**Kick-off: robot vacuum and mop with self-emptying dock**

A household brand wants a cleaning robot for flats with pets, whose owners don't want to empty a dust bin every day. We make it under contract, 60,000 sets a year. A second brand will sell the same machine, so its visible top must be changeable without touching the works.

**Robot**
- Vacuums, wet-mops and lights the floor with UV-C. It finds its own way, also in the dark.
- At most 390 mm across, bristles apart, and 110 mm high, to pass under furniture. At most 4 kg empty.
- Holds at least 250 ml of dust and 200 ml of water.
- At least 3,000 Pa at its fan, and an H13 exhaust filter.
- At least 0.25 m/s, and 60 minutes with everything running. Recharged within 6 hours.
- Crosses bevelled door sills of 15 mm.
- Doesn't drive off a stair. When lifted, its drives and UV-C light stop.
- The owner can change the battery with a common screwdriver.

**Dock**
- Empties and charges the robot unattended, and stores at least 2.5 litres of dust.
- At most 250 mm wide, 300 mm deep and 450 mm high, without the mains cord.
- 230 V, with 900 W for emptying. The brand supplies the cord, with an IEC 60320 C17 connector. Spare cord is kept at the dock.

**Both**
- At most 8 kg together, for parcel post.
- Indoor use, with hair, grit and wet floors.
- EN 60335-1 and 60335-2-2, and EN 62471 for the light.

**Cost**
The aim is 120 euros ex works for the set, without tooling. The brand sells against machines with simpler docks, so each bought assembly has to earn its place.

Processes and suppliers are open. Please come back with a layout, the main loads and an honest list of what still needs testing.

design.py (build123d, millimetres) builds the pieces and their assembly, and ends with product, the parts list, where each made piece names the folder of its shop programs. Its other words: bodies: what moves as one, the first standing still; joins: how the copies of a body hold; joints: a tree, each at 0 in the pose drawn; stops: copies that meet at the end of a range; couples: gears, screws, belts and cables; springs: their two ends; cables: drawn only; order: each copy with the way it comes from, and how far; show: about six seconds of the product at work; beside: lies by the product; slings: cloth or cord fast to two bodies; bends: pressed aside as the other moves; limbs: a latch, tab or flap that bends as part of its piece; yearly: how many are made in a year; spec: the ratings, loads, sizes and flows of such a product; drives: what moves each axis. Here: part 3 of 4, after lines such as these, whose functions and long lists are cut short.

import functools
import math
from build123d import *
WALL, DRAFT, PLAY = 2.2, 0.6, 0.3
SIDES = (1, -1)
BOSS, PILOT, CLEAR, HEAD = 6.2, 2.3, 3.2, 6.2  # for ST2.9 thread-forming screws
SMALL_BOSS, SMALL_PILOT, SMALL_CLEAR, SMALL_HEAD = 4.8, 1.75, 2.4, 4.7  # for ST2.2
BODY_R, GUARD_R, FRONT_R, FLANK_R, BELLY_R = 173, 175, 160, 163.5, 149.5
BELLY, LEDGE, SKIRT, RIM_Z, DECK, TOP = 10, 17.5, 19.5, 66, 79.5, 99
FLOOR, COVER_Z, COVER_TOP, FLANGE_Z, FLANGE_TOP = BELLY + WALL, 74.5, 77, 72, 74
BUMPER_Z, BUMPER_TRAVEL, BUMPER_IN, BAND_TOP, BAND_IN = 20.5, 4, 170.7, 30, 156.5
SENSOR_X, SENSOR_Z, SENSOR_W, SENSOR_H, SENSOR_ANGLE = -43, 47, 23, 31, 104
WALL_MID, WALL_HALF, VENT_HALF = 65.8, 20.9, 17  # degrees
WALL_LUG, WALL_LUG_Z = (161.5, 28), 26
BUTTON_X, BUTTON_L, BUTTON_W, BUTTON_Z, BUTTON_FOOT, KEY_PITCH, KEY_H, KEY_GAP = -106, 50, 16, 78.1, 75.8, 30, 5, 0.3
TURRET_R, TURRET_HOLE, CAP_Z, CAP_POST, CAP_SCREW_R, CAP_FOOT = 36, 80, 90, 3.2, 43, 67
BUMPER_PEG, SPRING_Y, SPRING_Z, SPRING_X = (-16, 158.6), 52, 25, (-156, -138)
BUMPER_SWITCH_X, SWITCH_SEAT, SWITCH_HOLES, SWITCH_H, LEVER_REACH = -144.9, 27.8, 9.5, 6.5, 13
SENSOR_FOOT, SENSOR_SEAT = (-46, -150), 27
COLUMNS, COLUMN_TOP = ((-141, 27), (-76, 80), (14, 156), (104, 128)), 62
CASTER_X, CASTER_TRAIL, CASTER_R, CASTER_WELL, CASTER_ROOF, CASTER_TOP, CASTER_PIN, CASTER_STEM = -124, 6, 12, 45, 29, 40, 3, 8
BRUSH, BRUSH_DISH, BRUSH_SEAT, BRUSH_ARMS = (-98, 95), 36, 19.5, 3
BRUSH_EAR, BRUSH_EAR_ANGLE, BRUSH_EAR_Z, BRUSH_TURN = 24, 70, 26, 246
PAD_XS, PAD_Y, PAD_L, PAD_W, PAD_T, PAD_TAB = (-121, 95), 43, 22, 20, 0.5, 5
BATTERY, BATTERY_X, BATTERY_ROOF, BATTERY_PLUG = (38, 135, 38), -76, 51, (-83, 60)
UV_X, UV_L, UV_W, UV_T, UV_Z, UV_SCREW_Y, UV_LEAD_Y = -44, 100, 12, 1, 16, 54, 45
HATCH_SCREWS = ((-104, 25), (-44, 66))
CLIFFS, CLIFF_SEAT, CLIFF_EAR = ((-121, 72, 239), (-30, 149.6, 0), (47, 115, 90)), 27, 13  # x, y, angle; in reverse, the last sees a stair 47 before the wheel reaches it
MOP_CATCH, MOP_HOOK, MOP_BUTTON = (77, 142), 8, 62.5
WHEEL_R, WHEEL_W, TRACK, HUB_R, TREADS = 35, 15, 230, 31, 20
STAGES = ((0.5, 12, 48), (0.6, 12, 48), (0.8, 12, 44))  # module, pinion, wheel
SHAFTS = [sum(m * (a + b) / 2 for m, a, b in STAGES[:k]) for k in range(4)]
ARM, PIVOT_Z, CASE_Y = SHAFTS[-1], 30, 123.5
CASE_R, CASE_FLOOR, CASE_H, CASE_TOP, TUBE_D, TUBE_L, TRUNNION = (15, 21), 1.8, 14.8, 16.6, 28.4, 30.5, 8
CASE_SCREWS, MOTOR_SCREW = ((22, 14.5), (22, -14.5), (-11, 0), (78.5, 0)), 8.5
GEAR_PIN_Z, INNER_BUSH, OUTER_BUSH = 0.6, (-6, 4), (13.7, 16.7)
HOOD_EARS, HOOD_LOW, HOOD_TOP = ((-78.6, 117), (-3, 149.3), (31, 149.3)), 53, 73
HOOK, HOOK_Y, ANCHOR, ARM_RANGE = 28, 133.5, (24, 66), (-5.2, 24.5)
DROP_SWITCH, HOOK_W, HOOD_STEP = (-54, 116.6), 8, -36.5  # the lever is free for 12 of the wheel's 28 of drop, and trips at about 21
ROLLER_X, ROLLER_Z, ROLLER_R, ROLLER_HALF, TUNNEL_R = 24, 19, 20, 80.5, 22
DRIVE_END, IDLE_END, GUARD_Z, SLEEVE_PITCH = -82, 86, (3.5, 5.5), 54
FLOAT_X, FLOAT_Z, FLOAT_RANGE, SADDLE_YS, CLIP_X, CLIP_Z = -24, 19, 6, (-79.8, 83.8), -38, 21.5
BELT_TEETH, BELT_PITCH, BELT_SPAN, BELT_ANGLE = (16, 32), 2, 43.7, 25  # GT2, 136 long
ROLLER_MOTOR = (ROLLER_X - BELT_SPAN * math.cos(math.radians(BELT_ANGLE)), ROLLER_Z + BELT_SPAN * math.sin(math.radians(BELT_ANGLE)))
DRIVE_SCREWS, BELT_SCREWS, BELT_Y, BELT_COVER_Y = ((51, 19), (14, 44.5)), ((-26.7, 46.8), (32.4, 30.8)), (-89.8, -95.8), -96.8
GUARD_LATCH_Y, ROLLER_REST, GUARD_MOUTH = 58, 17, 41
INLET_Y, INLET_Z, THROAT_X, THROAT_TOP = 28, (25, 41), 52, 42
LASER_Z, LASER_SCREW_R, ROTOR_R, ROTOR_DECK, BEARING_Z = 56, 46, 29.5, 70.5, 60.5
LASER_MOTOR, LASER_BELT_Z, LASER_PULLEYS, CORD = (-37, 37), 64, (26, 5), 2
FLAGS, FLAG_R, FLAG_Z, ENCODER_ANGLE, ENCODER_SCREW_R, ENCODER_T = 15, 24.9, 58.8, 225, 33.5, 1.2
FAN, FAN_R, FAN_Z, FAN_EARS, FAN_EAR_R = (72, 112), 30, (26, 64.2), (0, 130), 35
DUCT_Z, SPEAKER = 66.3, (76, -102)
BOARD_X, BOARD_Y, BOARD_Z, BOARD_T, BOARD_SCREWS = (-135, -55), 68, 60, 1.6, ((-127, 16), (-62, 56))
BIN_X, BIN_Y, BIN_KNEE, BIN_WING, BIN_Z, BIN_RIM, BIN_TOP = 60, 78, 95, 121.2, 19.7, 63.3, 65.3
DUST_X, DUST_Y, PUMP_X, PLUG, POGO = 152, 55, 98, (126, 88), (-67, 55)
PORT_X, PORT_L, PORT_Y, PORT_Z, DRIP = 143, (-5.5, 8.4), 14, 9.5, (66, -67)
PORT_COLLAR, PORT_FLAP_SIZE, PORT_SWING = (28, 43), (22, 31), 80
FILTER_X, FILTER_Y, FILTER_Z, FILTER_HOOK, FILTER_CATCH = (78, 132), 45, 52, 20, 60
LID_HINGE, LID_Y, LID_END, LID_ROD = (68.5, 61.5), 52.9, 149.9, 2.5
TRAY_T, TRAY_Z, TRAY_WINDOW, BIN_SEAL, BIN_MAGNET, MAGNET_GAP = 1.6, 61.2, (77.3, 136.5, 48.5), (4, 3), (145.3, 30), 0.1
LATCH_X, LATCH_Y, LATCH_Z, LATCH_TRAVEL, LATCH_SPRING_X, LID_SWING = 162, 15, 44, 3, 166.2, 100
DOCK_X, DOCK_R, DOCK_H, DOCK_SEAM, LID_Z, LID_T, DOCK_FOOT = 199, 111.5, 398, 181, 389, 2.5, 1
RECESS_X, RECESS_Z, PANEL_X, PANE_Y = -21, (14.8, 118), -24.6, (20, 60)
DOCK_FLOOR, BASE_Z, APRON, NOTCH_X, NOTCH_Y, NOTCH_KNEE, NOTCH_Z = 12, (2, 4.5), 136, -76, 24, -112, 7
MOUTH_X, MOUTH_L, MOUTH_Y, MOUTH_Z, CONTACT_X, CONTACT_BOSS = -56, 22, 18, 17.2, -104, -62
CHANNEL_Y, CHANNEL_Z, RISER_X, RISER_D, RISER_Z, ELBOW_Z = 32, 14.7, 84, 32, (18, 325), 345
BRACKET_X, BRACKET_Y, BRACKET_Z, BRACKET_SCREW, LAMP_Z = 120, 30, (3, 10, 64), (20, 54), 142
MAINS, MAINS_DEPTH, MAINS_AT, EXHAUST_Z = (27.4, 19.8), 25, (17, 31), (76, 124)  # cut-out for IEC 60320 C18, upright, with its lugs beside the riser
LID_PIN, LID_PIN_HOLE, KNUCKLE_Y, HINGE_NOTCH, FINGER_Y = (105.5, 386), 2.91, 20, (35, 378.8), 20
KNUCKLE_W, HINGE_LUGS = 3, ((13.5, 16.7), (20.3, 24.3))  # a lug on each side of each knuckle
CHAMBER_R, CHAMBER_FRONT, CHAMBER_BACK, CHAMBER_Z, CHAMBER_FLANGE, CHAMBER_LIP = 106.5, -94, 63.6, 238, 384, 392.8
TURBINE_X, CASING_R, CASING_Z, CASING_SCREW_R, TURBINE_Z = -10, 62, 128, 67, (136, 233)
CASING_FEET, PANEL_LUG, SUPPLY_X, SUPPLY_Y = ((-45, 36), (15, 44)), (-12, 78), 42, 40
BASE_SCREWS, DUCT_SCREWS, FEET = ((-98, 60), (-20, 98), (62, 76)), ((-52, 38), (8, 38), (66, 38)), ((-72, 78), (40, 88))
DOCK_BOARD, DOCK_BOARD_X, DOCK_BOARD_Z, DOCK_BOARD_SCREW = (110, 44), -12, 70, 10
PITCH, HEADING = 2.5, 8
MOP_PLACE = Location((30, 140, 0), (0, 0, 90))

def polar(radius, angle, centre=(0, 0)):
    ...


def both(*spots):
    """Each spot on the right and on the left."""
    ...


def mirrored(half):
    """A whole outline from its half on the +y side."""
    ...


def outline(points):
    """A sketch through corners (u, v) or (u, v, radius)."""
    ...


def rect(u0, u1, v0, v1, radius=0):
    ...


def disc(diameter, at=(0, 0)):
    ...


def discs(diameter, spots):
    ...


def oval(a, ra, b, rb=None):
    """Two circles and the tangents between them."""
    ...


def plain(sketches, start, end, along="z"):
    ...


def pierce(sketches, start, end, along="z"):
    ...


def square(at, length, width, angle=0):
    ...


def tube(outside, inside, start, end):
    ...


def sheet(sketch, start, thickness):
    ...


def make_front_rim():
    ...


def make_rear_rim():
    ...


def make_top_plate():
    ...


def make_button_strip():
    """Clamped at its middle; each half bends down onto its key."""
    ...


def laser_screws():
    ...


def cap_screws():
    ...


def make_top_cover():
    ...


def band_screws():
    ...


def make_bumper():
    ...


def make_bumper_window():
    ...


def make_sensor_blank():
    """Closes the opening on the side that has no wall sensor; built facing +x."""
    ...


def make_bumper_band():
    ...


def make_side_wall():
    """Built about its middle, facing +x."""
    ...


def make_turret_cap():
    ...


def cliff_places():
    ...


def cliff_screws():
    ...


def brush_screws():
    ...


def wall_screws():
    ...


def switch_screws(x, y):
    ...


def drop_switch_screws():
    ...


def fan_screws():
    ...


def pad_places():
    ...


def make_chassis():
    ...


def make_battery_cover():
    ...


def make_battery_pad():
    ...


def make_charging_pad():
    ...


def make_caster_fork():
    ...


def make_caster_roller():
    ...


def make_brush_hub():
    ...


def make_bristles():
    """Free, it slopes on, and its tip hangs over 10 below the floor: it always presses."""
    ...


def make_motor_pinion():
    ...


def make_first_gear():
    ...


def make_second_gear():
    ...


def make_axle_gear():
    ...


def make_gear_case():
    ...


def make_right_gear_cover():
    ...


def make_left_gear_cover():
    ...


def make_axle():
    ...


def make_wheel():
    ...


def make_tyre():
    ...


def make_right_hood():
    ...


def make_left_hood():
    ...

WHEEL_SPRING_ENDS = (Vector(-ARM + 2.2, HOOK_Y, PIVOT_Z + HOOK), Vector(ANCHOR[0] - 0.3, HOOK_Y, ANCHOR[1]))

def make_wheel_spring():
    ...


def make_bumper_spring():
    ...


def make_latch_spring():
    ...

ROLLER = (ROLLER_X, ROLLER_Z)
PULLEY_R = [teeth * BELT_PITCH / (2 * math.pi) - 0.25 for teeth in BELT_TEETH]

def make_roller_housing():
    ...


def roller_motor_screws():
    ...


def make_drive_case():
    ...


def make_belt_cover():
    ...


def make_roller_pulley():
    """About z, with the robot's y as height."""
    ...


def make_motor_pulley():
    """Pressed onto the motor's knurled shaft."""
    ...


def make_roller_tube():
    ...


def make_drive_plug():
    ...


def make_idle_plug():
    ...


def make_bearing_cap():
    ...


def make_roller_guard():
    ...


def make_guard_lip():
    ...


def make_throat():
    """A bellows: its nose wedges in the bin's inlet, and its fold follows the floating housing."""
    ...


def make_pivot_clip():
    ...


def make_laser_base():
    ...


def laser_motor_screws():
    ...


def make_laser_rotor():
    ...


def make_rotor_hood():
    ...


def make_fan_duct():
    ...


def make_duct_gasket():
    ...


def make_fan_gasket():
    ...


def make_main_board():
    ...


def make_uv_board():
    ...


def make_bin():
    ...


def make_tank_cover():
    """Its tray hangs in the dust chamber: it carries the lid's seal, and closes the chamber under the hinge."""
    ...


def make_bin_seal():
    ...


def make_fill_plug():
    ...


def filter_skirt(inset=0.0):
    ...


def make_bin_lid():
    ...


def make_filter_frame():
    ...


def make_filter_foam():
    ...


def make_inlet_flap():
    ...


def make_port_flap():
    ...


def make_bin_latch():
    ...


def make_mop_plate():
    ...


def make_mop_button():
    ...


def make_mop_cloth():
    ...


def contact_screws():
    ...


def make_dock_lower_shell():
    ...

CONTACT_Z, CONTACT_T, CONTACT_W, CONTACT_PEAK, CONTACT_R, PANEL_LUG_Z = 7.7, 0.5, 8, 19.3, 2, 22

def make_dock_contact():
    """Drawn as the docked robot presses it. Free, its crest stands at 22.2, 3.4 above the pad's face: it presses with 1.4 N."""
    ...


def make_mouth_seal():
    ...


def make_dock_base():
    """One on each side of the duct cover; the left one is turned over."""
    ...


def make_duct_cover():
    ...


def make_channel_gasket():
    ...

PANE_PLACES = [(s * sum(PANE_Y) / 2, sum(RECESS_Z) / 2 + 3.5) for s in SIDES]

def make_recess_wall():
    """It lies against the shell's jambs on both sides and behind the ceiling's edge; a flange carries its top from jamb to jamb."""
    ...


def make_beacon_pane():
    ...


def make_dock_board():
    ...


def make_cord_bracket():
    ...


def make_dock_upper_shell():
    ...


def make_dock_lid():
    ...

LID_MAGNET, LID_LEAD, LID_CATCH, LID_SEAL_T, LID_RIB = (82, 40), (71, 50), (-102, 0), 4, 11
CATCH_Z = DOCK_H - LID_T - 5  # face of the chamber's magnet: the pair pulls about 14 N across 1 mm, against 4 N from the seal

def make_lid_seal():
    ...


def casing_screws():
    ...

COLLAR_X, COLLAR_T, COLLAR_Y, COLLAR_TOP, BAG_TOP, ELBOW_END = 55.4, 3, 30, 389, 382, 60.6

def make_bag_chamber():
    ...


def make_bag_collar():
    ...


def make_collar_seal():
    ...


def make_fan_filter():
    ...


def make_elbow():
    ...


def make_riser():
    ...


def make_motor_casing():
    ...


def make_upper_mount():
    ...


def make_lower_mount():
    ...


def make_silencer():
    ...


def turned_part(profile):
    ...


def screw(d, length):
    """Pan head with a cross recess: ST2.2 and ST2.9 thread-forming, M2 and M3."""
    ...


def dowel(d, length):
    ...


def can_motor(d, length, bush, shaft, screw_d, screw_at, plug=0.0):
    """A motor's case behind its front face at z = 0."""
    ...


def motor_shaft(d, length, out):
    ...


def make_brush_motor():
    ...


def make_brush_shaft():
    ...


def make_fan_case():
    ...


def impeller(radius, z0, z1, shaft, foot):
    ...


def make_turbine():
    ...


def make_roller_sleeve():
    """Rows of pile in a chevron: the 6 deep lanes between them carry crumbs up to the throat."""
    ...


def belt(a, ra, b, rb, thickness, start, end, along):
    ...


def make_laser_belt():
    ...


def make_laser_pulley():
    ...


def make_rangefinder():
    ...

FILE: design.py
def make_laser_encoder():
    """A slotted photo-interrupter on its board; built on +x."""
    with BuildPart() as part:
        plain(rect(FLAG_R - 4.5, ENCODER_SCREW_R + 3.5, -3.5, 3.5, 1), LASER_Z - ENCODER_T, LASER_Z)
        plain(square((FLAG_R, 0), 7.4, 5), LASER_Z, FLAG_Z + 2.2)
        pierce(square((FLAG_R, 0), 3, 6), FLAG_Z - 0.6, FLAG_Z + 3)
        pierce(disc(SMALL_CLEAR, (ENCODER_SCREW_R, 0)), LASER_Z - ENCODER_T, LASER_Z)
    return part.part


def make_switch():
    with BuildPart() as part:
        plain(rect(-10, 10, -5, 5, 0.6), -SWITCH_H / 2, SWITCH_H / 2)
        pierce(discs(SMALL_CLEAR, [(s * SWITCH_HOLES / 2, 0) for s in SIDES]), -SWITCH_H, SWITCH_H)
    return part.part


def make_switch_lever():
    return sheet(outline([(-9, 5), (-7, 5), (LEVER_REACH + 1, 10.7), (LEVER_REACH + 1, 11), (-7, 5.3), (-9, 5.3)]), -2, 4)


def make_cliff_sensor():
    with BuildPart() as part:
        plain(rect(-9, 9, -3.4, 3.4, 1), -9.5, 4)
        plain(oval((6, 0), 2.8, (CLIFF_EAR, 0)), 0, 1.6)
        pierce(disc(SMALL_CLEAR, (CLIFF_EAR, 0)), 0, 1.6)
        pierce(discs(4, [(-4, 0), (4, 0)]), -9.5, -8.5)
    return part.part

def make_wall_sensor():
    with BuildPart() as part:
        plain(rect(SENSOR_X - 8, SENSOR_X + 10, -159.4, -154.4), SENSOR_SEAT, SENSOR_Z + 16)
        plain(rect(SENSOR_X + 10, SENSOR_X + 19, -161, -158), SENSOR_Z - 15, SENSOR_Z + 16)
        plain(rect(SENSOR_X - 6, SENSOR_X + 10, -161, -159.4), SENSOR_Z - 5, SENSOR_Z + 5)
        pierce([rect(SENSOR_X - 8, SENSOR_X + 10, z - 0.3, z + 0.3) for z in (SENSOR_Z - 10, SENSOR_Z + 10)], -159.4, -158.9, "y")
        plain(oval(SENSOR_FOOT, 3, (SENSOR_FOOT[0], -156)), SENSOR_SEAT, SENSOR_SEAT + 1.6)
        pierce(disc(SMALL_CLEAR, SENSOR_FOOT), SENSOR_SEAT, SENSOR_SEAT + 1.6)
        pierce(discs(2.2, [(SENSOR_X + 1, SENSOR_Z + s * 1.8) for s in SIDES]), -161, -160, "y")
    return part.part


def block(length, width, height, radius=0.0):
    return sheet(rect(-length / 2, length / 2, -width / 2, width / 2, radius), 0, height)


def make_battery():
    with BuildPart() as part:
        plain(rect(-BATTERY[0] / 2, BATTERY[0] / 2, 0, BATTERY[2], 8), -BATTERY[1] / 2, BATTERY[1] / 2, "y")
        pierce(square((BATTERY_PLUG[0] - BATTERY_X, BATTERY_PLUG[1] + 2), 14, 18), BATTERY[2] - 3, BATTERY[2])  # its socket, at one end only
    return part.part


def make_battery_plug():
    with BuildPart() as part:
        plain(square((0, 0), 9.7, 9.7), FLOOR + BATTERY[2] - 2.4 - BATTERY_ROOF, 3)
        plain(square((0, 0), 13, 13), -1, 0)
    return part.part


def make_supply():
    with BuildPart() as part:
        plain(rect(-19, 19, -SUPPLY_Y + 5, SUPPLY_Y - 5, 2), 0, 28)
        plain(rect(-6, 6, -SUPPLY_Y - 4, SUPPLY_Y + 4, 2), 0, 2)
        pierce(discs(CLEAR, both((0, SUPPLY_Y))), 0, 2)
    return part.part


def make_mains_inlet():
    """IEC 60320 C18."""
    with BuildPart() as part:
        plain(square((0, 0), *MAINS), -16.5, 0)
        plain([outline([(s * MAINS[0] / 2, -WALL - 0.1), (s * (MAINS[0] / 2 + 0.7), -WALL - 0.1), (s * MAINS[0] / 2, -8)]) for s in SIDES], -4, 4, "y")  # barbs for a 2.2 panel
        plain(rect(-15.2, 15.2, -11.2, 11.2, 1.5), 0, 1.5)
        pierce(outline([(-12.2, -8.2, 2), (12.2, -8.2, 2), (12.2, 3.5), (7.5, 8.2), (-7.5, 8.2), (-12.2, 3.5)]), 1.5, -15.5)
        plain([square((s * 7, -2), 2, 4) for s in SIDES], -15.5, -1.5)
        plain([square((s * 7, -2), 4, 0.8) for s in SIDES], -16.5, -MAINS_DEPTH)  # solder lugs
    return part.part


def make_dust_bag():
    plan = lambda t: outline(mirrored([(-88 + t, 78 - t, 45 - t), (COLLAR_X - 3.2 - t, 78 - t, 8)]))
    z0, z1 = CHAMBER_Z + WALL + 9, BAG_TOP
    with BuildPart() as part:
        plain(plan(0), z0, z1)
        plain(disc(44, (0, ELBOW_Z)), COLLAR_X - 4, COLLAR_X, "x")
        pierce(plan(0.6), z0 + 0.6, z1 - 0.6)
        pierce(disc(27, (0, ELBOW_Z)), COLLAR_X - 5, COLLAR_X, "x")
    return part.part


# ---- Places

CASTER_AXLE = (CASTER_X + CASTER_TRAIL, 0, CASTER_R)
TILT = Pos(*CASTER_AXLE) * Rot(0, -PITCH, 0) * Pos(*CASTER_AXLE).inverse()
ROBOT = Pos(DOCK_X + MOUTH_X, 0, 0) * Rot(0, 0, HEADING) * Pos(-(TILT * Pos(PORT_X, 0, PORT_Z)).position.X, 0, 0) * TILT
DOCK = Pos(DOCK_X, 0, 0)
X, Y, Z = Vector(1, 0, 0), Vector(0, 1, 0), Vector(0, 0, 1)


def place(frame, point, up=Z, across=None):
    """A part's origin at a point of a frame, with its z along up."""
    return frame * Location(Plane(point, across or (Y if abs(up.X) > 0.9 else X), up))


def level(frame, spots, z, up=Z):
    return [place(frame, (x, y, z), up) for x, y in spots]


def sideways(spots, y, up):
    return [place(ROBOT, (x, y, z), up) for x, z in spots]


def arm(side):
    return place(ROBOT, (-ARM, side * CASE_Y, PIVOT_Z), side * Y)


def on_arms(spots, z, up=Z):
    return [p for side in SIDES for p in level(arm(side), spots, z, up)]


def brush(side):
    return ROBOT * Location((BRUSH[0], side * BRUSH[1], 0), (0, 0, BRUSH_TURN))


def spring_ends(side):
    return [Vector(p.X, side * p.Y, p.Z) for p in WHEEL_SPRING_ENDS]


def switches():
    """Wheel-drop switches, then bumper switches; right before left."""
    drop = [place(ROBOT, (x, y, HOOD_LOW + SWITCH_H / 2), s * Z) for s, (x, y) in zip(SIDES, both(DROP_SWITCH))]
    return drop + [place(ROBOT, (BUMPER_SWITCH_X, s * SPRING_Y, SWITCH_SEAT + SWITCH_H / 2), -s * Z, -s * Y) for s in SIDES]


def on_roller(y, up=Y):
    return place(ROBOT, (ROLLER_X, y, ROLLER_Z), up)


ROLLER_DRIVE = place(ROBOT, (ROLLER_MOTOR[0], DRIVE_END, ROLLER_MOTOR[1]), -Y, Vector(math.cos(math.radians(BELT_ANGLE)), 0, -math.sin(math.radians(BELT_ANGLE))))
LASER_DRIVE = ROBOT * Location((*LASER_MOTOR, LASER_Z), (0, 0, 135))
CASTER = ROBOT * Pos(CASTER_X, 0, 0)
TURBINE = DOCK * Pos(TURBINE_X, 0, 0)
INLET_FLAP, PORT_FLAP = place(ROBOT, (BIN_X + 2.4, 0, sum(INLET_Z) / 2 + 1), X, Z), place(ROBOT, (PORT_X, 0, BIN_Z - 1.5))
RECEIVER_Z, PUMP, FAN_TOP = 44, (83, -66.5), FAN_Z[1] - 17.5

if __name__ == "__main__":
    st29, st22, bush_in, bush_out = screw(2.9, 9.5), screw(2.2, 6.5), tube(9, 6.06, *INNER_BUSH), tube(8, 5.06, *OUTER_BUSH)
    case, pinion, first, second, third = make_gear_case(), make_motor_pinion(), make_first_gear(), make_second_gear(), make_axle_gear()
    axle, wheel, tyre, wall, hub, tuft = make_axle(), make_wheel(), make_tyre(), make_side_wall(), make_brush_hub(), make_bristles()
    sleeve, magnet = make_roller_sleeve(), turned_part([(0, 0), (3, 0), (3, 3), (0, 3)])
    assembly = Compound(children=[
        ROBOT * make_chassis(),  # Chassis-1
        ROBOT * make_top_cover(),  # Top cover-1
        ROBOT * make_top_plate(),  # Top plate-1
        ROBOT * make_rear_rim(),  # Rear rim-1
        ROBOT * make_button_strip(),  # Button strip-1
        ROBOT * make_turret_cap(),  # Turret cap-1
        *[ROBOT * Rot(0, 0, s * WALL_MID) * wall for s in SIDES],  # Side wall
        *[p * st29 for p in level(ROBOT, wall_screws(), WALL_LUG_Z + 2)],  # Wall screw
        *[p * st29 for p in level(ROBOT, both(*COLUMNS), COLUMN_TOP - 2, -Z)],  # Cover screw
        ROBOT * make_bumper(),  # Bumper-1
        ROBOT * make_front_rim(),  # Front rim-1
        ROBOT * make_bumper_window(),  # Bumper window-1
        ROBOT * Rot(0, 0, SENSOR_ANGLE) * make_sensor_blank(),  # Sensor blank-1
        ROBOT * make_bumper_band(),  # Bumper band-1
        *[p * st22 for p in level(ROBOT, band_screws(), BUMPER_Z - 2, -Z)],  # Band screw
        *[p * make_bumper_spring() for p in level(ROBOT, both((SPRING_X[0] + 0.08, SPRING_Y)), SPRING_Z, X)],  # Bumper spring
        *[p * make_switch() for p in switches()],  # Switch
        *[p * make_switch_lever() for p in switches()],  # Switch lever
        *[p * screw(2.2, 13) for p in level(ROBOT, both(*drop_switch_screws()), HOOD_LOW + SWITCH_H) + level(ROBOT, switch_screws(BUMPER_SWITCH_X, SPRING_Y), SWITCH_SEAT + SWITCH_H)],  # Switch screw
        *[ROBOT * Location((x, y, CLIFF_SEAT), (0, 0, a)) * make_cliff_sensor() for x, y, a in cliff_places()],  # Cliff sensor
        ROBOT * make_wall_sensor(),  # Wall sensor-1
        *[p * st22 for p in level(ROBOT, cliff_screws() + [SENSOR_FOOT], CLIFF_SEAT + 1.6)],  # Sensor screw
        *[place(ROBOT, (*polar(FRONT_R - 0.36, a), RECEIVER_Z), Vector(*polar(1, a))) * block(7, 9, 3.5, 1) for a in (175, 185)],  # Dock receiver
        *[p * make_charging_pad() for p in level(ROBOT, pad_places(), BELLY - PAD_T)],  # Charging pad
        place(ROBOT, (*SPEAKER, FLOOR)) * turned_part([(0, 2.5), (12, 0), (14, 0), (14, 4), (9, 7), (9, 11), (0, 11)]),  # Speaker-1
        place(ROBOT, (BATTERY_X, 0, FLOOR + 0.6)) * make_battery(),  # Battery-1
        place(ROBOT, (*BATTERY_PLUG, BATTERY_ROOF)) * make_battery_plug(),  # Battery plug-1
        place(ROBOT, (BATTERY_X, 0, FLOOR)) * make_battery_pad(),  # Battery pad-1
        ROBOT * make_battery_cover(),  # Battery cover-1
        place(ROBOT, (UV_X, 0, FLOOR - 1)) * block(UV_W, UV_L, 1),  # Quartz window-1
        *[p * st29 for p in level(ROBOT, both(*HATCH_SCREWS), 12.6, -Z)],  # Hatch screw
        place(ROBOT, (UV_X, 0, UV_Z + UV_T), -Z) * make_uv_board(),  # UV board-1
        *[p * st22 for p in level(ROBOT, both((UV_X, UV_SCREW_Y)), UV_Z, -Z)],  # UV screw
        place(ROBOT, (0, 0, BOARD_Z)) * make_main_board(),  # Main board-1
        *[p * screw(2.9, 8) for p in level(ROBOT, both(*BOARD_SCREWS), BOARD_Z + BOARD_T)],  # Board screw
        CASTER * make_caster_fork(),  # Caster fork-1
        place(ROBOT, CASTER_AXLE, Y) * make_caster_roller(),  # Caster roller-1
        place(ROBOT, CASTER_AXLE, Y) * Pos(0, 0, -11) * dowel(CASTER_PIN, 22),  # Caster pin-1
        place(CASTER, (0, 0, CASTER_TOP + PLAY)) * tube(12, 4.3, 0, 1),  # Caster washer-1
        place(CASTER, (0, 0, CASTER_TOP + PLAY + 1)) * st29,  # Caster screw-1
        *[ROBOT * Location((BRUSH[0], s * BRUSH[1], 0), (0, 0, s * BRUSH_EAR_ANGLE)) * make_brush_motor() for s in SIDES],  # Brush motor
        *[brush(s) * make_brush_shaft() for s in SIDES],  # Brush shaft
        *[p * st29 for p in level(ROBOT, brush_screws(), BRUSH_EAR_Z + 2)],  # Brush motor screw
        *[brush(s) * hub for s in SIDES],  # Brush hub
        *[brush(s) * Rot(0, 0, 360 * k / BRUSH_ARMS) * tuft for s in SIDES for k in range(BRUSH_ARMS)],  # Bristles
        *[place(brush(s), (0, 0, 8.4), -Z) * st29 for s in SIDES],  # Brush screw
        *[arm(s) * case for s in SIDES],  # Gear case
        arm(1) * make_right_gear_cover(),  # Right gear cover-1
        arm(-1) * make_left_gear_cover(),  # Left gear cover-1
        *[p * st22 for p in on_arms(CASE_SCREWS, CASE_TOP - 0.8)],  # Case screw
        *[arm(s) * can_motor(24.4, 30.8, 6.4, 2, 3, MOTOR_SCREW, 5.5) for s in SIDES],  # Wheel motor
        *[arm(s) * motor_shaft(2, 30.8, 6.5) for s in SIDES],  # Wheel motor shaft
        *[p * screw(3, 5) for p in on_arms(both((0, MOTOR_SCREW)), CASE_FLOOR)],  # Wheel motor screw
        *[arm(s) * pinion for s in SIDES],  # Motor pinion
        *[p * first for p in on_arms([(SHAFTS[1], 0)], 0)],  # First gear
        *[p * second for p in on_arms([(SHAFTS[2], 0)], 0)],  # Second gear
        *[p * third for p in on_arms([(ARM, 0)], 0)],  # Axle gear
        *[p * dowel(2, 16) for p in on_arms([(u, 0) for u in SHAFTS[1:3]], GEAR_PIN_Z)],  # Gear pin
        *[p * bush_in for p in on_arms([(ARM, 0)], 0)],  # Inner bush
        *[p * bush_out for p in on_arms([(ARM, 0)], 0)],  # Outer bush
        *[p * axle for p in on_arms([(ARM, 0)], 0)],  # Axle
        *[p * wheel for p in on_arms([(ARM, 0)], 0)],  # Wheel
        *[p * tyre for p in on_arms([(ARM, 0)], 0)],  # Tyre
        ROBOT * make_right_hood(),  # Right hood-1
        ROBOT * make_left_hood(),  # Left hood-1
        *[p * st29 for p in level(ROBOT, both(*HOOD_EARS), PIVOT_Z + 2)],  # Hood screw
        *[place(ROBOT, a, (b - a).normalized()) * make_wheel_spring() for a, b in map(spring_ends, SIDES)],  # Wheel spring
        ROBOT * make_roller_housing(),  # Roller housing-1
        ROBOT * make_drive_case(),  # Drive case-1
        *[p * st29 for p in sideways(DRIVE_SCREWS, DRIVE_END - 2, -Y)],  # Drive screw
        ROBOT * make_belt_cover(),  # Belt cover-1
        *[p * st22 for p in sideways(BELT_SCREWS, BELT_COVER_Y - 1.8, -Y)],  # Belt screw
        ROLLER_DRIVE * can_motor(25, 50, 7, 4, 3, MOTOR_SCREW),  # Roller motor-1
        ROLLER_DRIVE * motor_shaft(4, 50, 12),  # Roller motor shaft-1
        *[p * screw(3, 5) for p in sideways(roller_motor_screws(), DRIVE_END - 2, -Y)],  # Roller motor screw
        ROLLER_DRIVE * make_motor_pulley(),  # Motor pulley-1
        on_roller(0) * make_roller_pulley(),  # Roller pulley-1
        ROBOT * belt(ROLLER, PULLEY_R[1], ROLLER_MOTOR, PULLEY_R[0], 0.8, *BELT_Y, "y"),  # Roller belt-1
        on_roller(DRIVE_END - 6) * tube(10.6, 8, 0, 5),  # Pulley bearing inner-1
        on_roller(DRIVE_END - 6) * tube(16, 10.8, 0, 5),  # Pulley bearing outer-1
        on_roller(0) * make_roller_tube(),  # Roller tube-1
        *[on_roller(k * SLEEVE_PITCH) * sleeve for k in (-1, 0, 1)],  # Roller sleeve
        on_roller(-ROLLER_HALF) * make_drive_plug(),  # Drive plug-1
        on_roller(ROLLER_HALF, -Y) * make_idle_plug(),  # Idle plug-1
        on_roller(ROLLER_HALF - 8.5) * dowel(4, 14),  # Roller pin-1
        on_roller(ROLLER_HALF + PLAY) * make_bearing_cap(),  # Bearing cap-1
        ROBOT * make_roller_guard(),  # Roller guard-1
        place(ROBOT, (ROLLER_X + GUARD_MOUTH / 2 + 2.5, 0, GUARD_Z[0] - 3)) * make_guard_lip(),  # Guard lip-1
        ROBOT * make_throat(),  # Throat-1
        *[p * make_pivot_clip() for p in level(ROBOT, [(CLIP_X, y) for y in SADDLE_YS], CLIP_Z)],  # Pivot clip
        *[p * st29 for p in level(ROBOT, [(CLIP_X, y) for y in SADDLE_YS], CLIP_Z + 2.2)],  # Clip screw
        ROBOT * make_laser_base(),  # Laser base-1
        *[p * st29 for p in level(ROBOT, laser_screws(), LASER_Z, -Z)],  # Laser screw
        *[p * screw(2.2, 8) for p in level(ROBOT, cap_screws(), CAP_FOOT - 2, -Z)],  # Cap screw
        place(ROBOT, (0, 0, BEARING_Z)) * tube(28.8, 25, 0, 7),  # Laser bearing inner-1
        place(ROBOT, (0, 0, BEARING_Z)) * tube(37, 29, 0, 7),  # Laser bearing outer-1
        ROBOT * make_laser_rotor(),  # Laser rotor-1
        ROBOT * make_rotor_hood(),  # Rotor hood-1
        ROBOT * make_rangefinder(),  # Rangefinder-1
        *[p * st22 for p in level(ROBOT, both((-12, 12)), ROTOR_DECK + 6.2)],  # Rangefinder screw
        ROBOT * tube(20.6, 6, LASER_Z + 2, BEARING_Z + 4.5),  # Laser coupler-1
        ROBOT * Rot(0, 0, ENCODER_ANGLE) * make_laser_encoder(),  # Laser encoder-1
        place(ROBOT, (*polar(ENCODER_SCREW_R, ENCODER_ANGLE), LASER_Z - ENCODER_T), -Z) * st22,  # Encoder screw-1
        LASER_DRIVE * can_motor(24.4, 12.3, 6.2, 2, 2, 8),  # Laser motor-1
        LASER_DRIVE * motor_shaft(2, 12.3, 10.5),  # Laser motor shaft-1
        *[p * screw(2, 4) for p in level(ROBOT, laser_motor_screws(), LASER_Z + 2)],  # Laser motor screw
        LASER_DRIVE * make_laser_pulley(),  # Laser pulley-1
        place(ROBOT, (0, 0, LASER_BELT_Z)) * make_laser_belt(),  # Laser belt-1
        ROBOT * Pos(*FAN) * make_fan_case(),  # Fan-1
        ROBOT * Pos(*FAN) * impeller(FAN_R - 4, FAN_TOP, FAN_Z[1] - 3, 3, FAN_Z[0] + 4.2),  # Fan impeller-1
        *[p * st29 for p in level(ROBOT, fan_screws(), FAN_Z[0] + 2)],  # Fan screw
        ROBOT * make_fan_duct(),  # Fan duct-1
        place(ROBOT, (0, 0, DUCT_Z - 1.5)) * make_duct_gasket(),  # Duct gasket-1
        place(ROBOT, (*FAN, DUCT_Z - 3)) * make_fan_gasket(),  # Fan gasket-1
        place(ROBOT, (BIN_X - 3, *POGO), X) * block(12, 5, 3.1),  # Pump pins-1
        ROBOT * make_bin(),  # Bin-1
        ROBOT * make_tank_cover(),  # Tank cover-1
        place(ROBOT, (*PLUG, BIN_TOP)) * make_fill_plug(),  # Fill plug-1
        place(ROBOT, (*PUMP, BIN_Z + 2)) * block(26, 14, 24, 3),  # Pump-1
        place(ROBOT, (BIN_X + 0.1, *POGO), X) * block(12, 5, 3.5),  # Pump pads-1
        ROBOT * make_bin_latch(),  # Bin latch-1
        place(ROBOT, (LATCH_SPRING_X, 0, BIN_Z + 2)) * make_latch_spring(),  # Latch spring-1
        INLET_FLAP * make_inlet_flap(),  # Inlet flap-1
        PORT_FLAP * make_port_flap(),  # Port flap-1
        ROBOT * make_bin_lid(),  # Bin lid-1
        place(ROBOT, (0, 0, TRAY_Z)) * make_bin_seal(),  # Bin seal-1
        *[p * magnet for z in (TRAY_Z - 3, TRAY_Z + MAGNET_GAP) for p in level(ROBOT, both(BIN_MAGNET), z)],  # Bin magnet
        place(ROBOT, (LID_HINGE[0], 0.25 - DUST_Y, LID_HINGE[1]), Y) * dowel(LID_ROD, 2 * DUST_Y - 0.5),  # Lid rod-1
        ROBOT * sheet(filter_skirt(1.9), FILTER_Z + 2.3, BIN_RIM - FILTER_Z - 2.3),  # HEPA filter-1
        place(ROBOT, (0, 0, FILTER_Z + 0.3)) * make_filter_foam(),  # Filter foam-1
        ROBOT * sheet(filter_skirt(1.9), FILTER_Z, 0.3),  # Filter mesh-1
        ROBOT * make_filter_frame(),  # Filter frame-1
        MOP_PLACE * make_mop_plate(),  # Mop plate-1
        MOP_PLACE * make_mop_cloth(),  # Mop cloth-1
        *[place(MOP_PLACE, (*polar(170.95, a), 10.5), Vector(*polar(1, a)), Vector(*polar(1, a + 90))) * make_mop_button() for a in (MOP_BUTTON, -MOP_BUTTON)],  # Mop button
        DOCK * make_dock_lower_shell(),  # Dock lower shell-1
        DOCK * make_dock_upper_shell(),  # Dock upper shell-1
        *[DOCK * p * make_dock_base() for p in (Location(), Location((0, 0, sum(BASE_Z)), (180, 0, 0)))],  # Dock base
        place(DOCK, (0, 0, BASE_Z[1])) * make_channel_gasket(),  # Channel gasket-1
        DOCK * make_duct_cover(),  # Duct cover-1
        *[p * screw(2.2, 9.5) for p in level(DOCK, both(*BASE_SCREWS, *DUCT_SCREWS), BASE_Z[0], -Z)],  # Base screw
        *[p * turned_part([(0, -2), (5.05, -2), (6, 0), (0, 0)]) for p in level(DOCK, both(*FEET), BASE_Z[0])],  # Foot
        *[p * make_dock_contact() for p in level(DOCK, both((0, PAD_Y)), 0)],  # Dock contact
        *[p * screw(2.2, 4.5) for p in level(DOCK, contact_screws(), CONTACT_Z, -Z)],  # Contact screw
        DOCK * Location((MOUTH_X, 0, MOUTH_Z), (0, -PITCH, 0)) * make_mouth_seal(),  # Mouth seal-1
        DOCK * make_recess_wall(),  # Recess wall-1
        *[place(DOCK, (PANEL_X + 0.6, y, z), X) * make_beacon_pane() for y, z in PANE_PLACES],  # Beacon pane
        place(DOCK, (DOCK_BOARD_X, 0, DOCK_BOARD_Z), -X, -Y) * make_dock_board(),  # Dock board-1
        *[place(DOCK, (DOCK_BOARD_X, s * DOCK_BOARD_SCREW, DOCK_BOARD_Z), X) * screw(2.9, 8) for s in SIDES],  # Dock board screw
        *[p * st29 for p in level(DOCK, both(PANEL_LUG, (SUPPLY_X, SUPPLY_Y)), PANEL_LUG_Z + 2)],  # Floor screw
        place(DOCK, (SUPPLY_X, 0, PANEL_LUG_Z)) * make_supply(),  # Power module-1
        place(DOCK, (BRACKET_X, *MAINS_AT), X, Z) * make_mains_inlet(),  # Mains inlet-1
        place(DOCK, (-107.4, 0, LAMP_Z), -X) * turned_part([(0, 0), (1.9, 0), (1.9, 1), (1.5, 1), (1.5, 5.16, 1.4), (0, 5.16)]),  # Dock lamp-1
        DOCK * make_cord_bracket(),  # Cord bracket-1
        *[place(DOCK, (BRACKET_X - 2.6, s * BRACKET_SCREW[0], BRACKET_SCREW[1]), X) * st29 for s in SIDES],  # Bracket screw
        place(DOCK, (RISER_X, 0, RISER_Z[0])) * make_riser(),  # Riser-1
        DOCK * make_elbow(),  # Elbow-1
        DOCK * make_motor_casing(),  # Motor casing-1
        *[p * st29 for p in level(DOCK, both(*CASING_FEET), CASING_Z + WALL)],  # Casing screw
        place(TURBINE, (0, 0, CASING_Z + WALL)) * make_silencer(),  # Silencer-1
        TURBINE * make_lower_mount(),  # Lower mount-1
        TURBINE * make_upper_mount(),  # Upper mount-1
        TURBINE * make_turbine(),  # Dock fan-1
        TURBINE * impeller(48, TURBINE_Z[1] - 16, TURBINE_Z[1] - 3, 8, TURBINE_Z[0] + 5.2),  # Dock impeller-1
        DOCK * make_bag_chamber(),  # Bag chamber-1
        *[p * st29 for p in level(DOCK, casing_screws(), CHAMBER_Z + WALL)],  # Chamber screw
        place(TURBINE, (0, 0, CHAMBER_Z + WALL + 3)) * make_fan_filter(),  # Fan filter-1
        DOCK * make_dust_bag(),  # Dust bag-1
        DOCK * make_bag_collar(),  # Bag collar-1
        place(DOCK, (COLLAR_X + COLLAR_T, 0, ELBOW_Z), X) * make_collar_seal(),  # Collar seal-1
        place(DOCK, (*LID_MAGNET, CHAMBER_FLANGE + 2)) * block(14, 5, 4),  # Lid switch-1
        DOCK * make_dock_lid(),  # Dock lid-1
        place(DOCK, (0, 0, DOCK_H - LID_T - LID_SEAL_T)) * make_lid_seal(),  # Lid seal-1
        place(DOCK, (*LID_MAGNET, DOCK_H - LID_T - 3)) * magnet,  # Lid magnet-1
        place(DOCK, (*LID_CATCH, CATCH_Z + 1)) * turned_part([(0, 0), (5, 0), (5, 4), (0, 4)]),  # Catch magnet-1
        place(DOCK, (*LID_CATCH, CATCH_Z)) * turned_part([(1.2, -4), (6, -4), (6, 0), (2.3, 0), (2.3, -2.2), (1.2, -2.2)]),  # Pot magnet-1
        place(DOCK, (*LID_CATCH, CATCH_Z - 2.2)) * screw(2.2, 8),  # Magnet screw-1
        *[place(DOCK, (LID_PIN[0], s * HINGE_LUGS[1][1], LID_PIN[1]), -s * Y) * dowel(3, 10) for s in SIDES],  # Lid pin
    ])


# ---- Product

def spot(frame, *point):
    return [round(v, 3) for v in (frame * Pos(*point)).position]


def way(frame, direction):
    return [round(v, 5) for v in (frame * Pos(direction)).position - frame.position]


def copies(*names):
    """"Pin" is Pin-1, "Pin*3" the first three, "Pin*3:4" the third and fourth."""
    found = []
    for name, _, count in (n.partition("*") for n in names):
        first, _, last = (count or "1").rpartition(":")
        found += [f"{name}-{k}" for k in range(int(first or 1), int(last) + 1)]
    return found


def nth(k, *names, each=1):
    """The copies of the right (1) or left (2) side."""
    return copies(*(f"{n}*{each * (k - 1) + 1}:{each * k}" for n in names))


def made(material, finish, *names, **more):
    return {n: {"folder": n.lower().replace(" ", "_"), "material": material, "finish": finish, **more} for n in names}


def bought(what, *names, **more):
    return {n: {"bought": what, **more} for n in names}


def unit(what, fixed, moving, grams, finish="zinc steel", material="steel", **more):
    """A motor: its case, with the mass of windings and magnets, and its shaft."""
    return bought(what, fixed, finish=finish, grams=grams, **more) | bought(what, moving, finish="white plastic" if material in ("PA6", "acetal (POM)") else "steel", material=material)


def tapped(d, pitch, y):
    return [{"male": False, "d": d, "pitch": pitch, "from": [0, s * y, 0], "to": [0, s * y, -4]} for s in SIDES]


def joined(how, *pairs):
    return [[a, b, how] for first, second in pairs for firsts in [copies(first)] for seconds in [copies(second)]
            for a, b in zip(firsts, seconds if len(seconds) == len(firsts) else [s for s in seconds for _ in range(len(firsts) // len(seconds))])]


def hinge(name, on, moves, frame, at, axis, **more):
    return {"name": name, "type": "hinge", "on": on, "moves": moves, "at": spot(frame, *at), "axis": way(frame, axis), **more}


def slide(name, on, moves, frame, at, axis, **more):
    return hinge(name, on, moves, frame, at, axis, **more) | {"type": "slide"}


def put(frame, direction, travel, *names):
    return {"put": [n for name in names for n in ([name] if name[0] == "@" else copies(name))], "from": way(frame, direction), "travel": travel}


def start(*names):
    return {"put": copies(*names)}


def moved(name, frame, *moves):
    return {"put": [name] if name[0] == "@" else copies(name), "path": [way(frame, m) for m in moves]}


def group(name, *steps):
    return {"group": name, "steps": list(steps)}

def wheel_arm_steps(k, side, name):
    frame, one, several = arm(side), lambda n: f"{n}*{k}:{k}", lambda n, each: f"{n}*{each * (k - 1) + 1}:{each * k}"
    return [
        group(f"{name} wheel", start(one("Wheel")), put(frame, Z, 20, one("Tyre")), put(frame, -Z, 40, one("Axle"))),
        group(f"{name} cover", start(f"{name.title()} gear cover"), put(frame, -Z, 10, one("Outer bush"))),
        group(f"{name} arm", start(one("Gear case")), put(frame, Z, 25, several("Gear pin", 2)), put(frame, -Z, 45, one("Inner bush"), one("Wheel motor"), one("Wheel motor shaft")),
              put(frame, Z, 25, several("Wheel motor screw", 2), one("Motor pinion")), put(frame, Z, 20, one("First gear")), put(frame, Z, 20, one("Second gear")),
              put(frame, -Z, 35, f"@{name} wheel"), put(frame, Z, 15, one("Axle gear")), put(frame, Z, 20, f"@{name} cover"), put(frame, Z, 12, several("Case screw", 4)))]


WHEELS = list(zip((1, 2), SIDES, ("right", "left")))
TRAVEL = Rot(0, 0, HEADING)
DARK, BLACK, SATIN, SMOKED, INNER = "#38393c plastic", "#141416 plastic", "#4b4c4e plastic", "#2a2c30 plastic", "#5c5e62 plastic"
RATIOS = [-b / a for _, a, b in STAGES]
ROLL = math.degrees(1 / WHEEL_R)  # degrees of the wheels for each mm of travel

pieces = (
    made("ABS", DARK, "Chassis", "Battery cover", "Side wall", "Bumper", "Bumper band", "Mop plate", "Roller guard")
    | made("ABS", BLACK, "Top cover", "Rotor hood", "Laser rotor", "Laser base", "Wheel")
    | made("ABS", "#6a6b6e plastic", "Top plate") | made("ABS", "#b9babd paint", "Front rim", "Rear rim", "Turret cap", "Mop button")
    | made("ABS", INNER, "Gear case", "Right gear cover", "Left gear cover", "Right hood", "Left hood", "Roller housing", "Drive case", "Drive plug", "Idle plug", "Fan duct", "Filter frame")
    | made("ABS", SMOKED, "Bin", "Tank cover", "Bin lid") | made("ABS", SATIN, "Bin latch")
    | made("PC", "#08080a plastic", "Bumper window", "Sensor blank", "Beacon pane") | made("PC", DARK, "Button strip") | made("PC", "clear", "Duct cover")
    | made("acetal (POM)", "white plastic", "First gear", "Axle gear", "Roller pulley", "Motor pulley", "Bearing cap", "Pivot clip") | made("acetal (POM)", SATIN, "Caster roller")
    | made("PA6", "#e6dfc8 plastic", "Motor pinion", "Second gear") | made("PA6", DARK, "Caster fork", "Brush hub", "Belt cover")
    | made("TPE", "#3a3a3a rubber", "Tyre") | made("silicone", "black rubber", "Fill plug")
    | made("rubber NBR", "black rubber", "Throat", "Guard lip", "Inlet flap", "Port flap", "Upper mount", "Lower mount")
    | made("foam", "black foam", "Duct gasket", "Fan gasket", "Mouth seal", "Lid seal", "Bin seal", "Channel gasket", "Collar seal", "Battery pad", "Filter foam", "Fan filter", "Silencer") | made("felt", "white felt", "Mop cloth")
    | made("cold-heading steel C10C", "zinc steel", "Axle") | made("aluminium 6063-T6", "aluminium", "Roller tube")
    | made("spring steel", "steel", "Wheel spring", "Bumper spring") | made("stainless steel 304", "stainless steel", "Latch spring")
    | made("brass C260", "nickel", "Charging pad") | made("phosphor bronze", "nickel", "Dock contact", flexible=True)
    | made("FR4", "green", "Main board", "UV board", "Dock board")
    | made("ABS V0", SATIN, "Dock lower shell", "Dock upper shell", "Dock lid", "Recess wall", "Cord bracket", "Dock base")
    | made("PP V0", INNER, "Bag chamber", "Elbow") | made("PP", INNER, "Bag collar") | made("PP V0", BLACK, "Motor casing") | made("PVC", INNER, "Riser")
    | bought("TAPPING 2.9x9.5", "Wall screw", "Cover screw", "Hatch screw", "Caster screw", "Brush motor screw", "Brush screw", "Hood screw", "Drive screw", "Clip screw", "Laser screw", "Fan screw",
             "Floor screw", "Bracket screw", "Casing screw", "Chamber screw")
    | bought("TAPPING 2.9x8", "Board screw", "Dock board screw") | bought("TAPPING 2.2x13", "Switch screw") | bought("TAPPING 2.2x8", "Cap screw", "Magnet screw") | bought("TAPPING 2.2x9.5", "Base screw") | bought("TAPPING 2.2x4.5", "Contact screw")
    | bought("TAPPING 2.2x6.5", "Band screw", "Sensor screw", "UV screw", "Case screw", "Belt screw", "Rangefinder screw", "Encoder screw")
    | bought("ISO7045 M3x5", "Wheel motor screw", "Roller motor screw") | bought("ISO7045 M2x4", "Laser motor screw")
    | bought("ISO2338 2x16", "Gear pin") | bought("knurled pin 3 x 22", "Caster pin", finish="steel", material="steel") | bought("ISO2338 4x14", "Roller pin")
    | bought("knurled pin 3 x 10", "Lid pin", finish="steel", material="steel") | bought("stainless hinge pin 2.5 x 109.5", "Lid rod", finish="stainless steel", material="stainless steel 304")
    | bought("wide washer ISO 7093 M4", "Caster washer", finish="zinc steel", material="steel") | bought("FOOT 12x2", "Foot") | bought("MAGNET 6x3", "Lid magnet", "Bin magnet") | bought("MAGNET 10x4", "Catch magnet")
    | bought("counterbored pot magnet 12 x 4", "Pot magnet", finish="nickel", material="steel")
    | bought("BEARING 688", "Pulley bearing inner", "Pulley bearing outer") | bought("BEARING 6805", "Laser bearing inner", "Laser bearing outer")
    | bought("sintered bronze bush 6 x 9 x 10", "Inner bush", finish="bronze", material="sintered bronze") | bought("sintered bronze bush 5 x 8 x 3", "Outer bush", finish="bronze", material="sintered bronze")
    | unit("DC motor 370, 12 V 6 W 5600 rpm, with knurled shaft and Hall encoder", "Wheel motor", "Wheel motor shaft", 60, threads=tapped(3, 0.5, MOTOR_SCREW))
    | unit("geared DC motor 25 mm, 12 V 10 W 2200 rpm, with knurled shaft", "Roller motor", "Roller motor shaft", 92, threads=tapped(3, 0.5, MOTOR_SCREW))
    | unit("DC motor RF-300, 5 V 0.5 W 1700 rpm", "Laser motor", "Laser motor shaft", 22, threads=tapped(2, 0.4, 8))
    | unit("geared DC motor 40:1, 12 V 2 W 180 rpm", "Brush motor", "Brush shaft", 60, "#d8c23a plastic", "acetal (POM)")
    | unit("brushless motor with suction fan 14.4 V 30 W 3300 Pa, with driver", "Fan", "Fan impeller", 140, BLACK, "PA6")
    | unit("universal vacuum motor with fan 230 V 900 W, double insulated, with thermostat and thermal fuse", "Dock fan", "Dock impeller", 1150, material="aluminium 5052-H32")
    | bought("microswitch with leaf lever 30 V 0.1 A", "Switch", finish=BLACK, grams=2) | bought("microswitch with leaf lever 30 V 0.1 A", "Switch lever", finish="steel", material="stainless spring steel 301", flexible=True)
    | bought("slotted photo-interrupter sensor 3.3 V, gap 3", "Laser encoder", finish=BLACK, grams=1) | bought("GT2 toothed belt 136 x 6", "Roller belt", finish="black rubber", material="rubber")
    | bought("round-belt pulley 10 mm, bore 2", "Laser pulley", finish="brass", material="brass") | bought("round rubber belt 2 x 195, stretched to 211", "Laser belt", finish="black rubber", material="rubber")
    | bought("laser rangefinder module 5 V 1 W with coupler coil", "Rangefinder", finish=BLACK, grams=22) | bought("fixed coupler coil with optical link 5 V", "Laser coupler", finish="copper", grams=8)
    | bought("infrared cliff sensor 3.3 V", "Cliff sensor", finish=SMOKED, grams=3) | bought("time-of-flight wall sensor 3.3 V", "Wall sensor", finish=BLACK, grams=5)
    | bought("infrared receiver module 38 kHz 3.3 V", "Dock receiver", finish=BLACK, grams=1) | bought("loudspeaker 28 mm 8 ohm 1 W", "Speaker", finish="black steel", grams=14)
    | bought("lithium-ion battery 4S2P 14.4 V 5200 mAh with protection and thermistor", "Battery", finish="#e2531f plastic", grams=400) | bought("blade connector 3 poles 10 A", "Battery plug", finish=BLACK, grams=2)
    | bought("quartz glass 100 x 12 x 1", "Quartz window", finish="clear", material="glass") | bought("diaphragm water pump 12 V 2 W", "Pump", finish="white plastic", grams=20)
    | bought("spring-pin connector 2 poles 2 A", "Pump pins", finish=BLACK, grams=1) | bought("contact-pad connector 2 poles 2 A", "Pump pads", finish=BLACK, grams=1)
    | bought("pleated H13 filter 86 x 50 x 9", "HEPA filter", finish="white paper", grams=9) | bought("polyester filter mesh", "Filter mesh", finish="white fabric", material="fabric")
    | bought("nylon bristle tuft, set to slope onto the floor", "Bristles", finish=BLACK, material="PA6", flexible=True, grams=0.6) | bought("velour roller sleeve 40 x 25 x 50, five rows of pile", "Roller sleeve", finish="#c8141e fabric", material="felt", grams=9)
    | bought("power module 230 V to 24 V 1.2 A, with fuse and 8 A fan relay", "Power module", finish=BLACK, grams=130) | bought("snap-in mains inlet IEC 60320 C18, 250 V 10 A", "Mains inlet", finish=BLACK, grams=9)
    | bought("white LED 3 mm 20 mA", "Dock lamp", finish="clear", grams=0.2) | bought("reed switch 24 V 0.1 A", "Lid switch", finish=BLACK, grams=1)
    | bought("nonwoven filter dust bag 3 l", "Dust bag", finish="white fabric", material="fabric", grams=22)
)

bodies = {
    "dock": [],
    "dock lid": copies("Dock lid", "Lid seal", "Lid magnet", "Catch magnet"), "dock impeller": copies("Dock impeller"),
    "robot": copies("Chassis", "Top cover", "Top plate", "Rear rim", "Button strip", "Turret cap", "Side wall*2", "Wall screw*4", "Cover screw*8", "Bumper spring*2", "Switch*4", "Switch lever*4", "Switch screw*8",
                    "Cliff sensor*7", "Wall sensor", "Sensor screw*8", "Dock receiver*2", "Charging pad*4", "Speaker", "Battery", "Battery plug", "Battery pad", "Battery cover", "Quartz window", "Hatch screw*4", "UV board",
                    "UV screw*2", "Main board", "Board screw*4", "Brush motor*2", "Brush motor screw*4", "Right hood", "Left hood", "Hood screw*6", "Wheel spring*2", "Pivot clip*2", "Clip screw*2", "Laser base",
                    "Laser screw*4", "Cap screw*4", "Laser bearing inner", "Laser coupler", "Laser encoder", "Encoder screw", "Laser motor", "Laser motor screw*2", "Laser belt", "Fan", "Fan screw*2", "Fan duct", "Duct gasket", "Fan gasket", "Pump pins"),
    "bumper": copies("Bumper", "Front rim", "Bumper window", "Sensor blank", "Bumper band", "Band screw*8"),
    "caster fork": copies("Caster fork", "Caster pin", "Caster washer", "Caster screw"), "caster roller": copies("Caster roller"),
    "roller housing": copies("Roller housing", "Drive case", "Drive screw*2", "Belt cover", "Belt screw*2", "Roller motor", "Roller motor screw*2", "Roller belt", "Pulley bearing outer", "Bearing cap",
                             "Roller guard", "Guard lip", "Throat"),
    "roller": copies("Roller pulley", "Pulley bearing inner", "Roller tube", "Roller sleeve*3", "Drive plug", "Idle plug", "Roller pin"), "roller rotor": copies("Roller motor shaft", "Motor pulley"),
    "laser head": copies("Laser rotor", "Rotor hood", "Rangefinder", "Rangefinder screw*2", "Laser bearing outer"), "laser motor rotor": copies("Laser motor shaft", "Laser pulley"),
    "impeller": copies("Fan impeller"),
    "bin": copies("Bin", "Tank cover", "Fill plug", "Pump", "Pump pads", "Latch spring", "Inlet flap", "Port flap", "Lid rod", "Bin seal", "Bin magnet*2"), "bin latch": copies("Bin latch"),
    "bin lid": copies("Bin lid", "HEPA filter", "Filter foam", "Filter mesh", "Filter frame", "Bin magnet*3:4"),
}
joints = [
    slide("travel", "dock", "robot", TRAVEL, (0, 0, 0), -X, range=[0, 300], comes_out=True, lifts_off=True),
    hinge("dock lid", "dock", "dock lid", DOCK, (LID_PIN[0], 0, LID_PIN[1]), Y, range=[0, LID_SWING], holds_by="hand"),  # shut, the catch magnets hold it; open, it leans past upright
    hinge("dock fan", "dock", "dock impeller", TURBINE, (0, 0, TURBINE_Z[1] - 30), Z),
    slide("bumper", "robot", "bumper", ROBOT, (-BODY_R, 0, SPRING_Z), X, range=[0, BUMPER_TRAVEL]),  # struck on one side, it also skews on its two pegs
    hinge("caster swivel", "robot", "caster fork", CASTER, (0, 0, CASTER_ROOF + 5), Z, holds_by="load"),
    hinge("caster roll", "caster fork", "caster roller", ROBOT, CASTER_AXLE, -Y),
    hinge("roller float", "robot", "roller housing", ROBOT, (FLOAT_X, 0, FLOAT_Z), -Y, range=[0, FLOAT_RANGE], holds_by="load"),
    hinge("roller", "roller housing", "roller", ROBOT, (ROLLER_X, 0, ROLLER_Z), -Y),
    hinge("roller rotor", "roller housing", "roller rotor", ROLLER_DRIVE, (0, 0, 0), Z),
    hinge("laser", "robot", "laser head", ROBOT, (0, 0, LASER_BELT_Z), Z),
    hinge("laser rotor", "robot", "laser motor rotor", LASER_DRIVE, (0, 0, 0), Z),
    hinge("fan", "robot", "impeller", ROBOT, (*FAN, FAN_TOP), Z),
    slide("bin", "robot", "bin", ROBOT, (BIN_KNEE, 0, BIN_Z), X, range=[0, 130], comes_out=True, after={"travel": 300, "bin latch": LATCH_TRAVEL}, holds_by=["Bin latch-1", "Rear rim-1"]),
    slide("bin latch", "bin", "bin latch", ROBOT, (LATCH_SPRING_X, 0, LATCH_Z), -Z, range=[0, LATCH_TRAVEL]),
    hinge("bin lid", "bin", "bin lid", ROBOT, (LID_HINGE[0], 0, LID_HINGE[1]), -Y, range=[0, LID_SWING], after={"travel": 300, "bin latch": LATCH_TRAVEL, "bin": 130}, holds_by=["Bin magnet-3", "Bin magnet-1"]),
]
couples = [{"follows": "roller rotor", "drive": "roller", "between": ["Motor pulley-1", "Roller pulley-1"], "belt": "Roller belt-1"},
           {"follows": "laser rotor", "drive": "laser", "between": ["Laser pulley-1", "Laser rotor-1"], "belt": "Laser belt-1"}]
drives = [{"joint": "roller", "by": copies("Roller motor", "Roller motor shaft"), "rated": 0.06, "peak": 0.2, "speed": 6600},
          {"joint": "laser", "by": copies("Laser motor", "Laser motor shaft"), "rated": 0.004, "peak": 0.012, "speed": 1980},
          {"joint": "fan", "by": copies("Fan", "Fan impeller"), "rated": 0.012, "peak": 0.02, "speed": 108000},
          {"joint": "dock fan", "by": copies("Dock fan", "Dock impeller"), "rated": 0.15, "peak": 0.3, "speed": 210000}]
stops = [{"joint": "dock lid", "at": LID_SWING, "between": copies("Dock lid", "Dock upper shell")}, {"joint": "bin lid", "at": LID_SWING, "between": copies("Bin lid", "Tank cover")},
         *({"joint": "bumper", "at": at, "between": copies("Bumper band", "Chassis")} for at in (0, BUMPER_TRAVEL)),
         *({"joint": "roller float", "at": at, "between": copies("Roller housing", "Chassis")} for at in (0, FLOAT_RANGE)),
         {"joint": "bin latch", "at": 0, "between": copies("Bin latch", "Tank cover")}, {"joint": "bin latch", "at": LATCH_TRAVEL, "between": copies("Bin latch", "Bin")}]
springs = [{"copy": "Latch spring-1", "from": ["bin", spot(ROBOT, LATCH_SPRING_X, 0, BIN_Z + 2)], "to": ["bin latch", spot(ROBOT, LATCH_SPRING_X, 0, BIN_RIM - 2)]}]
# Both rubber flaps are glued along one edge, and drawn open by the air.
limbs = [{"name": "inlet flap", "of": "Inlet flap-1", "box": [[-20, -40, -1], [8, 40, 2]], "at": spot(INLET_FLAP, 8, 0, 0.5), "axis": way(INLET_FLAP, Y), "range": [0, 70]},
         {"name": "port flap", "of": "Port flap-1", "box": [[PORT_L[0] - 0.5, -20, -1], [20, 20, 2]], "at": spot(PORT_FLAP, PORT_L[0] - 0.5, 0, 0), "axis": way(PORT_FLAP, Y), "range": [0, PORT_SWING]}]
limbs += [{"name": f"{name} key", "of": "Button strip-1", "box": [[min(ends), -BUTTON_W, BOARD_Z], [max(ends), BUTTON_W, DECK]], "at": spot(ROBOT, BUTTON_X + 4.5 * s, 0, BUTTON_Z + 0.7), "axis": way(ROBOT, s * Y), "range": [0, 2.4]}
          for name, s in (("home", 1), ("power", -1)) for ends in [(BUTTON_X + 4.5 * s, BUTTON_X + BUTTON_L * s)]]
slings = [["Throat-1", "roller housing", "bin"]]  # a rubber bellows, glued to the housing and wedged in the bin's inlet, which pulls off it
bends = []
for k, side, name in WHEELS:
    cover, frame, (hook, anchor) = f"{name.title()} gear cover-1", arm(side), spring_ends(side)
    bodies |= {f"{name} arm": [cover, *nth(k, "Gear case", "Wheel motor", "Inner bush", "Outer bush"), *nth(k, "Gear pin", "Wheel motor screw", each=2), *nth(k, "Case screw", each=4)],
               f"{name} rotor": nth(k, "Wheel motor shaft", "Motor pinion"), f"{name} first gear": nth(k, "First gear"), f"{name} second gear": nth(k, "Second gear"),
               f"{name} wheel": nth(k, "Axle", "Axle gear", "Wheel", "Tyre"), f"{name} brush": nth(k, "Brush shaft", "Brush hub", "Brush screw") + nth(k, "Bristles", each=BRUSH_ARMS)}
    train = [(f"{name} {body}", f"{piece}-{k}") for body, piece in (("rotor", "Motor pinion"), ("first gear", "First gear"), ("second gear", "Second gear"), ("wheel", "Axle gear"))]
    joints += [hinge(f"{name} arm", "robot", f"{name} arm", frame, (0, 0, 0), side * Z, range=list(ARM_RANGE), lifted=True),
               *(hinge(body, f"{name} arm", body, frame, (u, 0, 0), -side * Z) for (body, _), u in zip(train, SHAFTS)),
               hinge(f"{name} brush", "robot", f"{name} brush", brush(side), (0, 0, BRUSH_SEAT), side * Z)]
    couples += [{"follows": a[0], "drive": b[0], "ratio": ratio, "between": [a[1], b[1]]} for a, b, ratio in reversed(list(zip(train, train[1:], RATIOS)))]
    drives += [{"joint": f"{name} wheel", "by": nth(k, "Wheel motor", "Wheel motor shaft"), "rated": 0.25, "peak": 0.6, "speed": 480},
               {"joint": f"{name} brush", "by": nth(k, "Brush motor", "Brush shaft"), "rated": 0.04, "peak": 0.1, "speed": 1080}]
    stops += [{"joint": f"{name} arm", "at": at, "between": [cover, f"{name.title()} hood-1"]} for at in ARM_RANGE]
    springs += [{"copy": f"Wheel spring-{k}", "from": [f"{name} arm", spot(ROBOT, *hook)], "to": ["robot", spot(ROBOT, *anchor)]},
                {"copy": f"Bumper spring-{k}", "from": ["bumper", spot(ROBOT, SPRING_X[0], side * SPRING_Y, SPRING_Z)], "to": ["robot", spot(ROBOT, SPRING_X[1], side * SPRING_Y, SPRING_Z)]}]
    bends += [[f"Switch lever-{k}", cover], [f"Switch lever-{k + 2}", "Bumper-1"], [f"Dock contact-{k}", f"Charging pad-{k + 2}"], [f"Dock contact-{k}", "Chassis-1"]]

joins = (
    joined("weld", ("Front rim", "Bumper"), ("Rear rim", "Top cover"), ("Fan duct", "Top cover"), ("Tank cover", "Bin"), ("Elbow", "Bag chamber"), ("Bristles*6", "Brush hub*2"), ("Dust bag", "Bag collar"))
    + joined("glue", ("Top plate", "Top cover"), ("Bumper window", "Bumper"), ("Sensor blank", "Bumper"), ("Dock receiver*2", "Chassis"), ("Charging pad*4", "Chassis"), ("Speaker", "Chassis"), ("Pump pins", "Chassis"),
             ("Battery plug", "Chassis"), ("Battery pad", "Battery cover"), ("Quartz window", "Battery cover"), ("Roller sleeve*3", "Roller tube"), ("Guard lip", "Roller guard"), ("Throat", "Roller housing"), ("Laser coupler", "Laser base"),
             ("Duct gasket", "Fan duct"), ("Fan gasket", "Fan duct"), ("Pump", "Bin"), ("Pump pads", "Bin"), ("Inlet flap", "Bin"), ("Port flap", "Bin"), ("Filter mesh", "Filter frame"), ("Mop cloth", "Mop plate"),
             ("Bin seal", "Tank cover"), ("Bin magnet*2", "Tank cover"), ("Bin magnet*3:4", "Bin lid"),
             ("Mop button*2", "Mop plate"), *((f"Foot*{k}:{k}", f"Dock base*{2 - k % 2}:{2 - k % 2}") for k in (1, 2, 3, 4)), ("Mouth seal", "Dock lower shell"), ("Beacon pane*2", "Recess wall"), ("Riser", "Dock lower shell"),
             ("Channel gasket", "Duct cover"), ("Lid seal", "Dock lid"), ("Lid magnet", "Dock lid"), ("Catch magnet", "Dock lid"),
             ("Dock lamp", "Dock lower shell"), ("Drive plug", "Roller tube"), ("Idle plug", "Roller tube"), ("Rotor hood", "Laser rotor"))
    + joined("press", ("Caster pin", "Caster fork"), ("Motor pinion*2", "Wheel motor shaft*2"), ("Inner bush*2", "Gear case*2"), ("Outer bush", "Right gear cover"),
             ("Outer bush*2:2", "Left gear cover"), ("Axle gear*2", "Axle*2"), ("Wheel*2", "Axle*2"), ("Motor pulley", "Roller motor shaft"), ("Pulley bearing outer", "Drive case"),
             ("Pulley bearing inner", "Roller pulley"), ("Roller pin", "Idle plug"), ("Laser pulley", "Laser motor shaft"), ("Fill plug", "Tank cover"),
             ("Collar seal", "Bag collar"), ("Lid switch", "Bag chamber"), ("Silencer", "Motor casing"), ("Lid pin*2", "Bag chamber"))
    + joined("overmould", ("Tyre*2", "Wheel*2")) + joined("rests", ("Bag collar", "Bag chamber"))
    + joined("snap", ("Roller guard", "Roller housing"), ("Laser bearing inner", "Laser base"), ("Laser bearing outer", "Laser rotor"), ("Filter frame", "Bin lid"), ("Mains inlet", "Cord bracket"))
)

R, D = ROBOT, DOCK
order = [
    *(step for k, side, name in WHEELS for step in wheel_arm_steps(k, side, name)),
    *(group(f"{name} brush", start(f"Brush hub*{k}:{k}"), put(R, -Z, 10, f"Bristles*{3 * k - 2}:{3 * k}")) for k, _, name in WHEELS),
    group("caster", start("Caster fork"), put(R, -Z, 25, "Caster roller"), put(R, Y, 30, "Caster pin")),
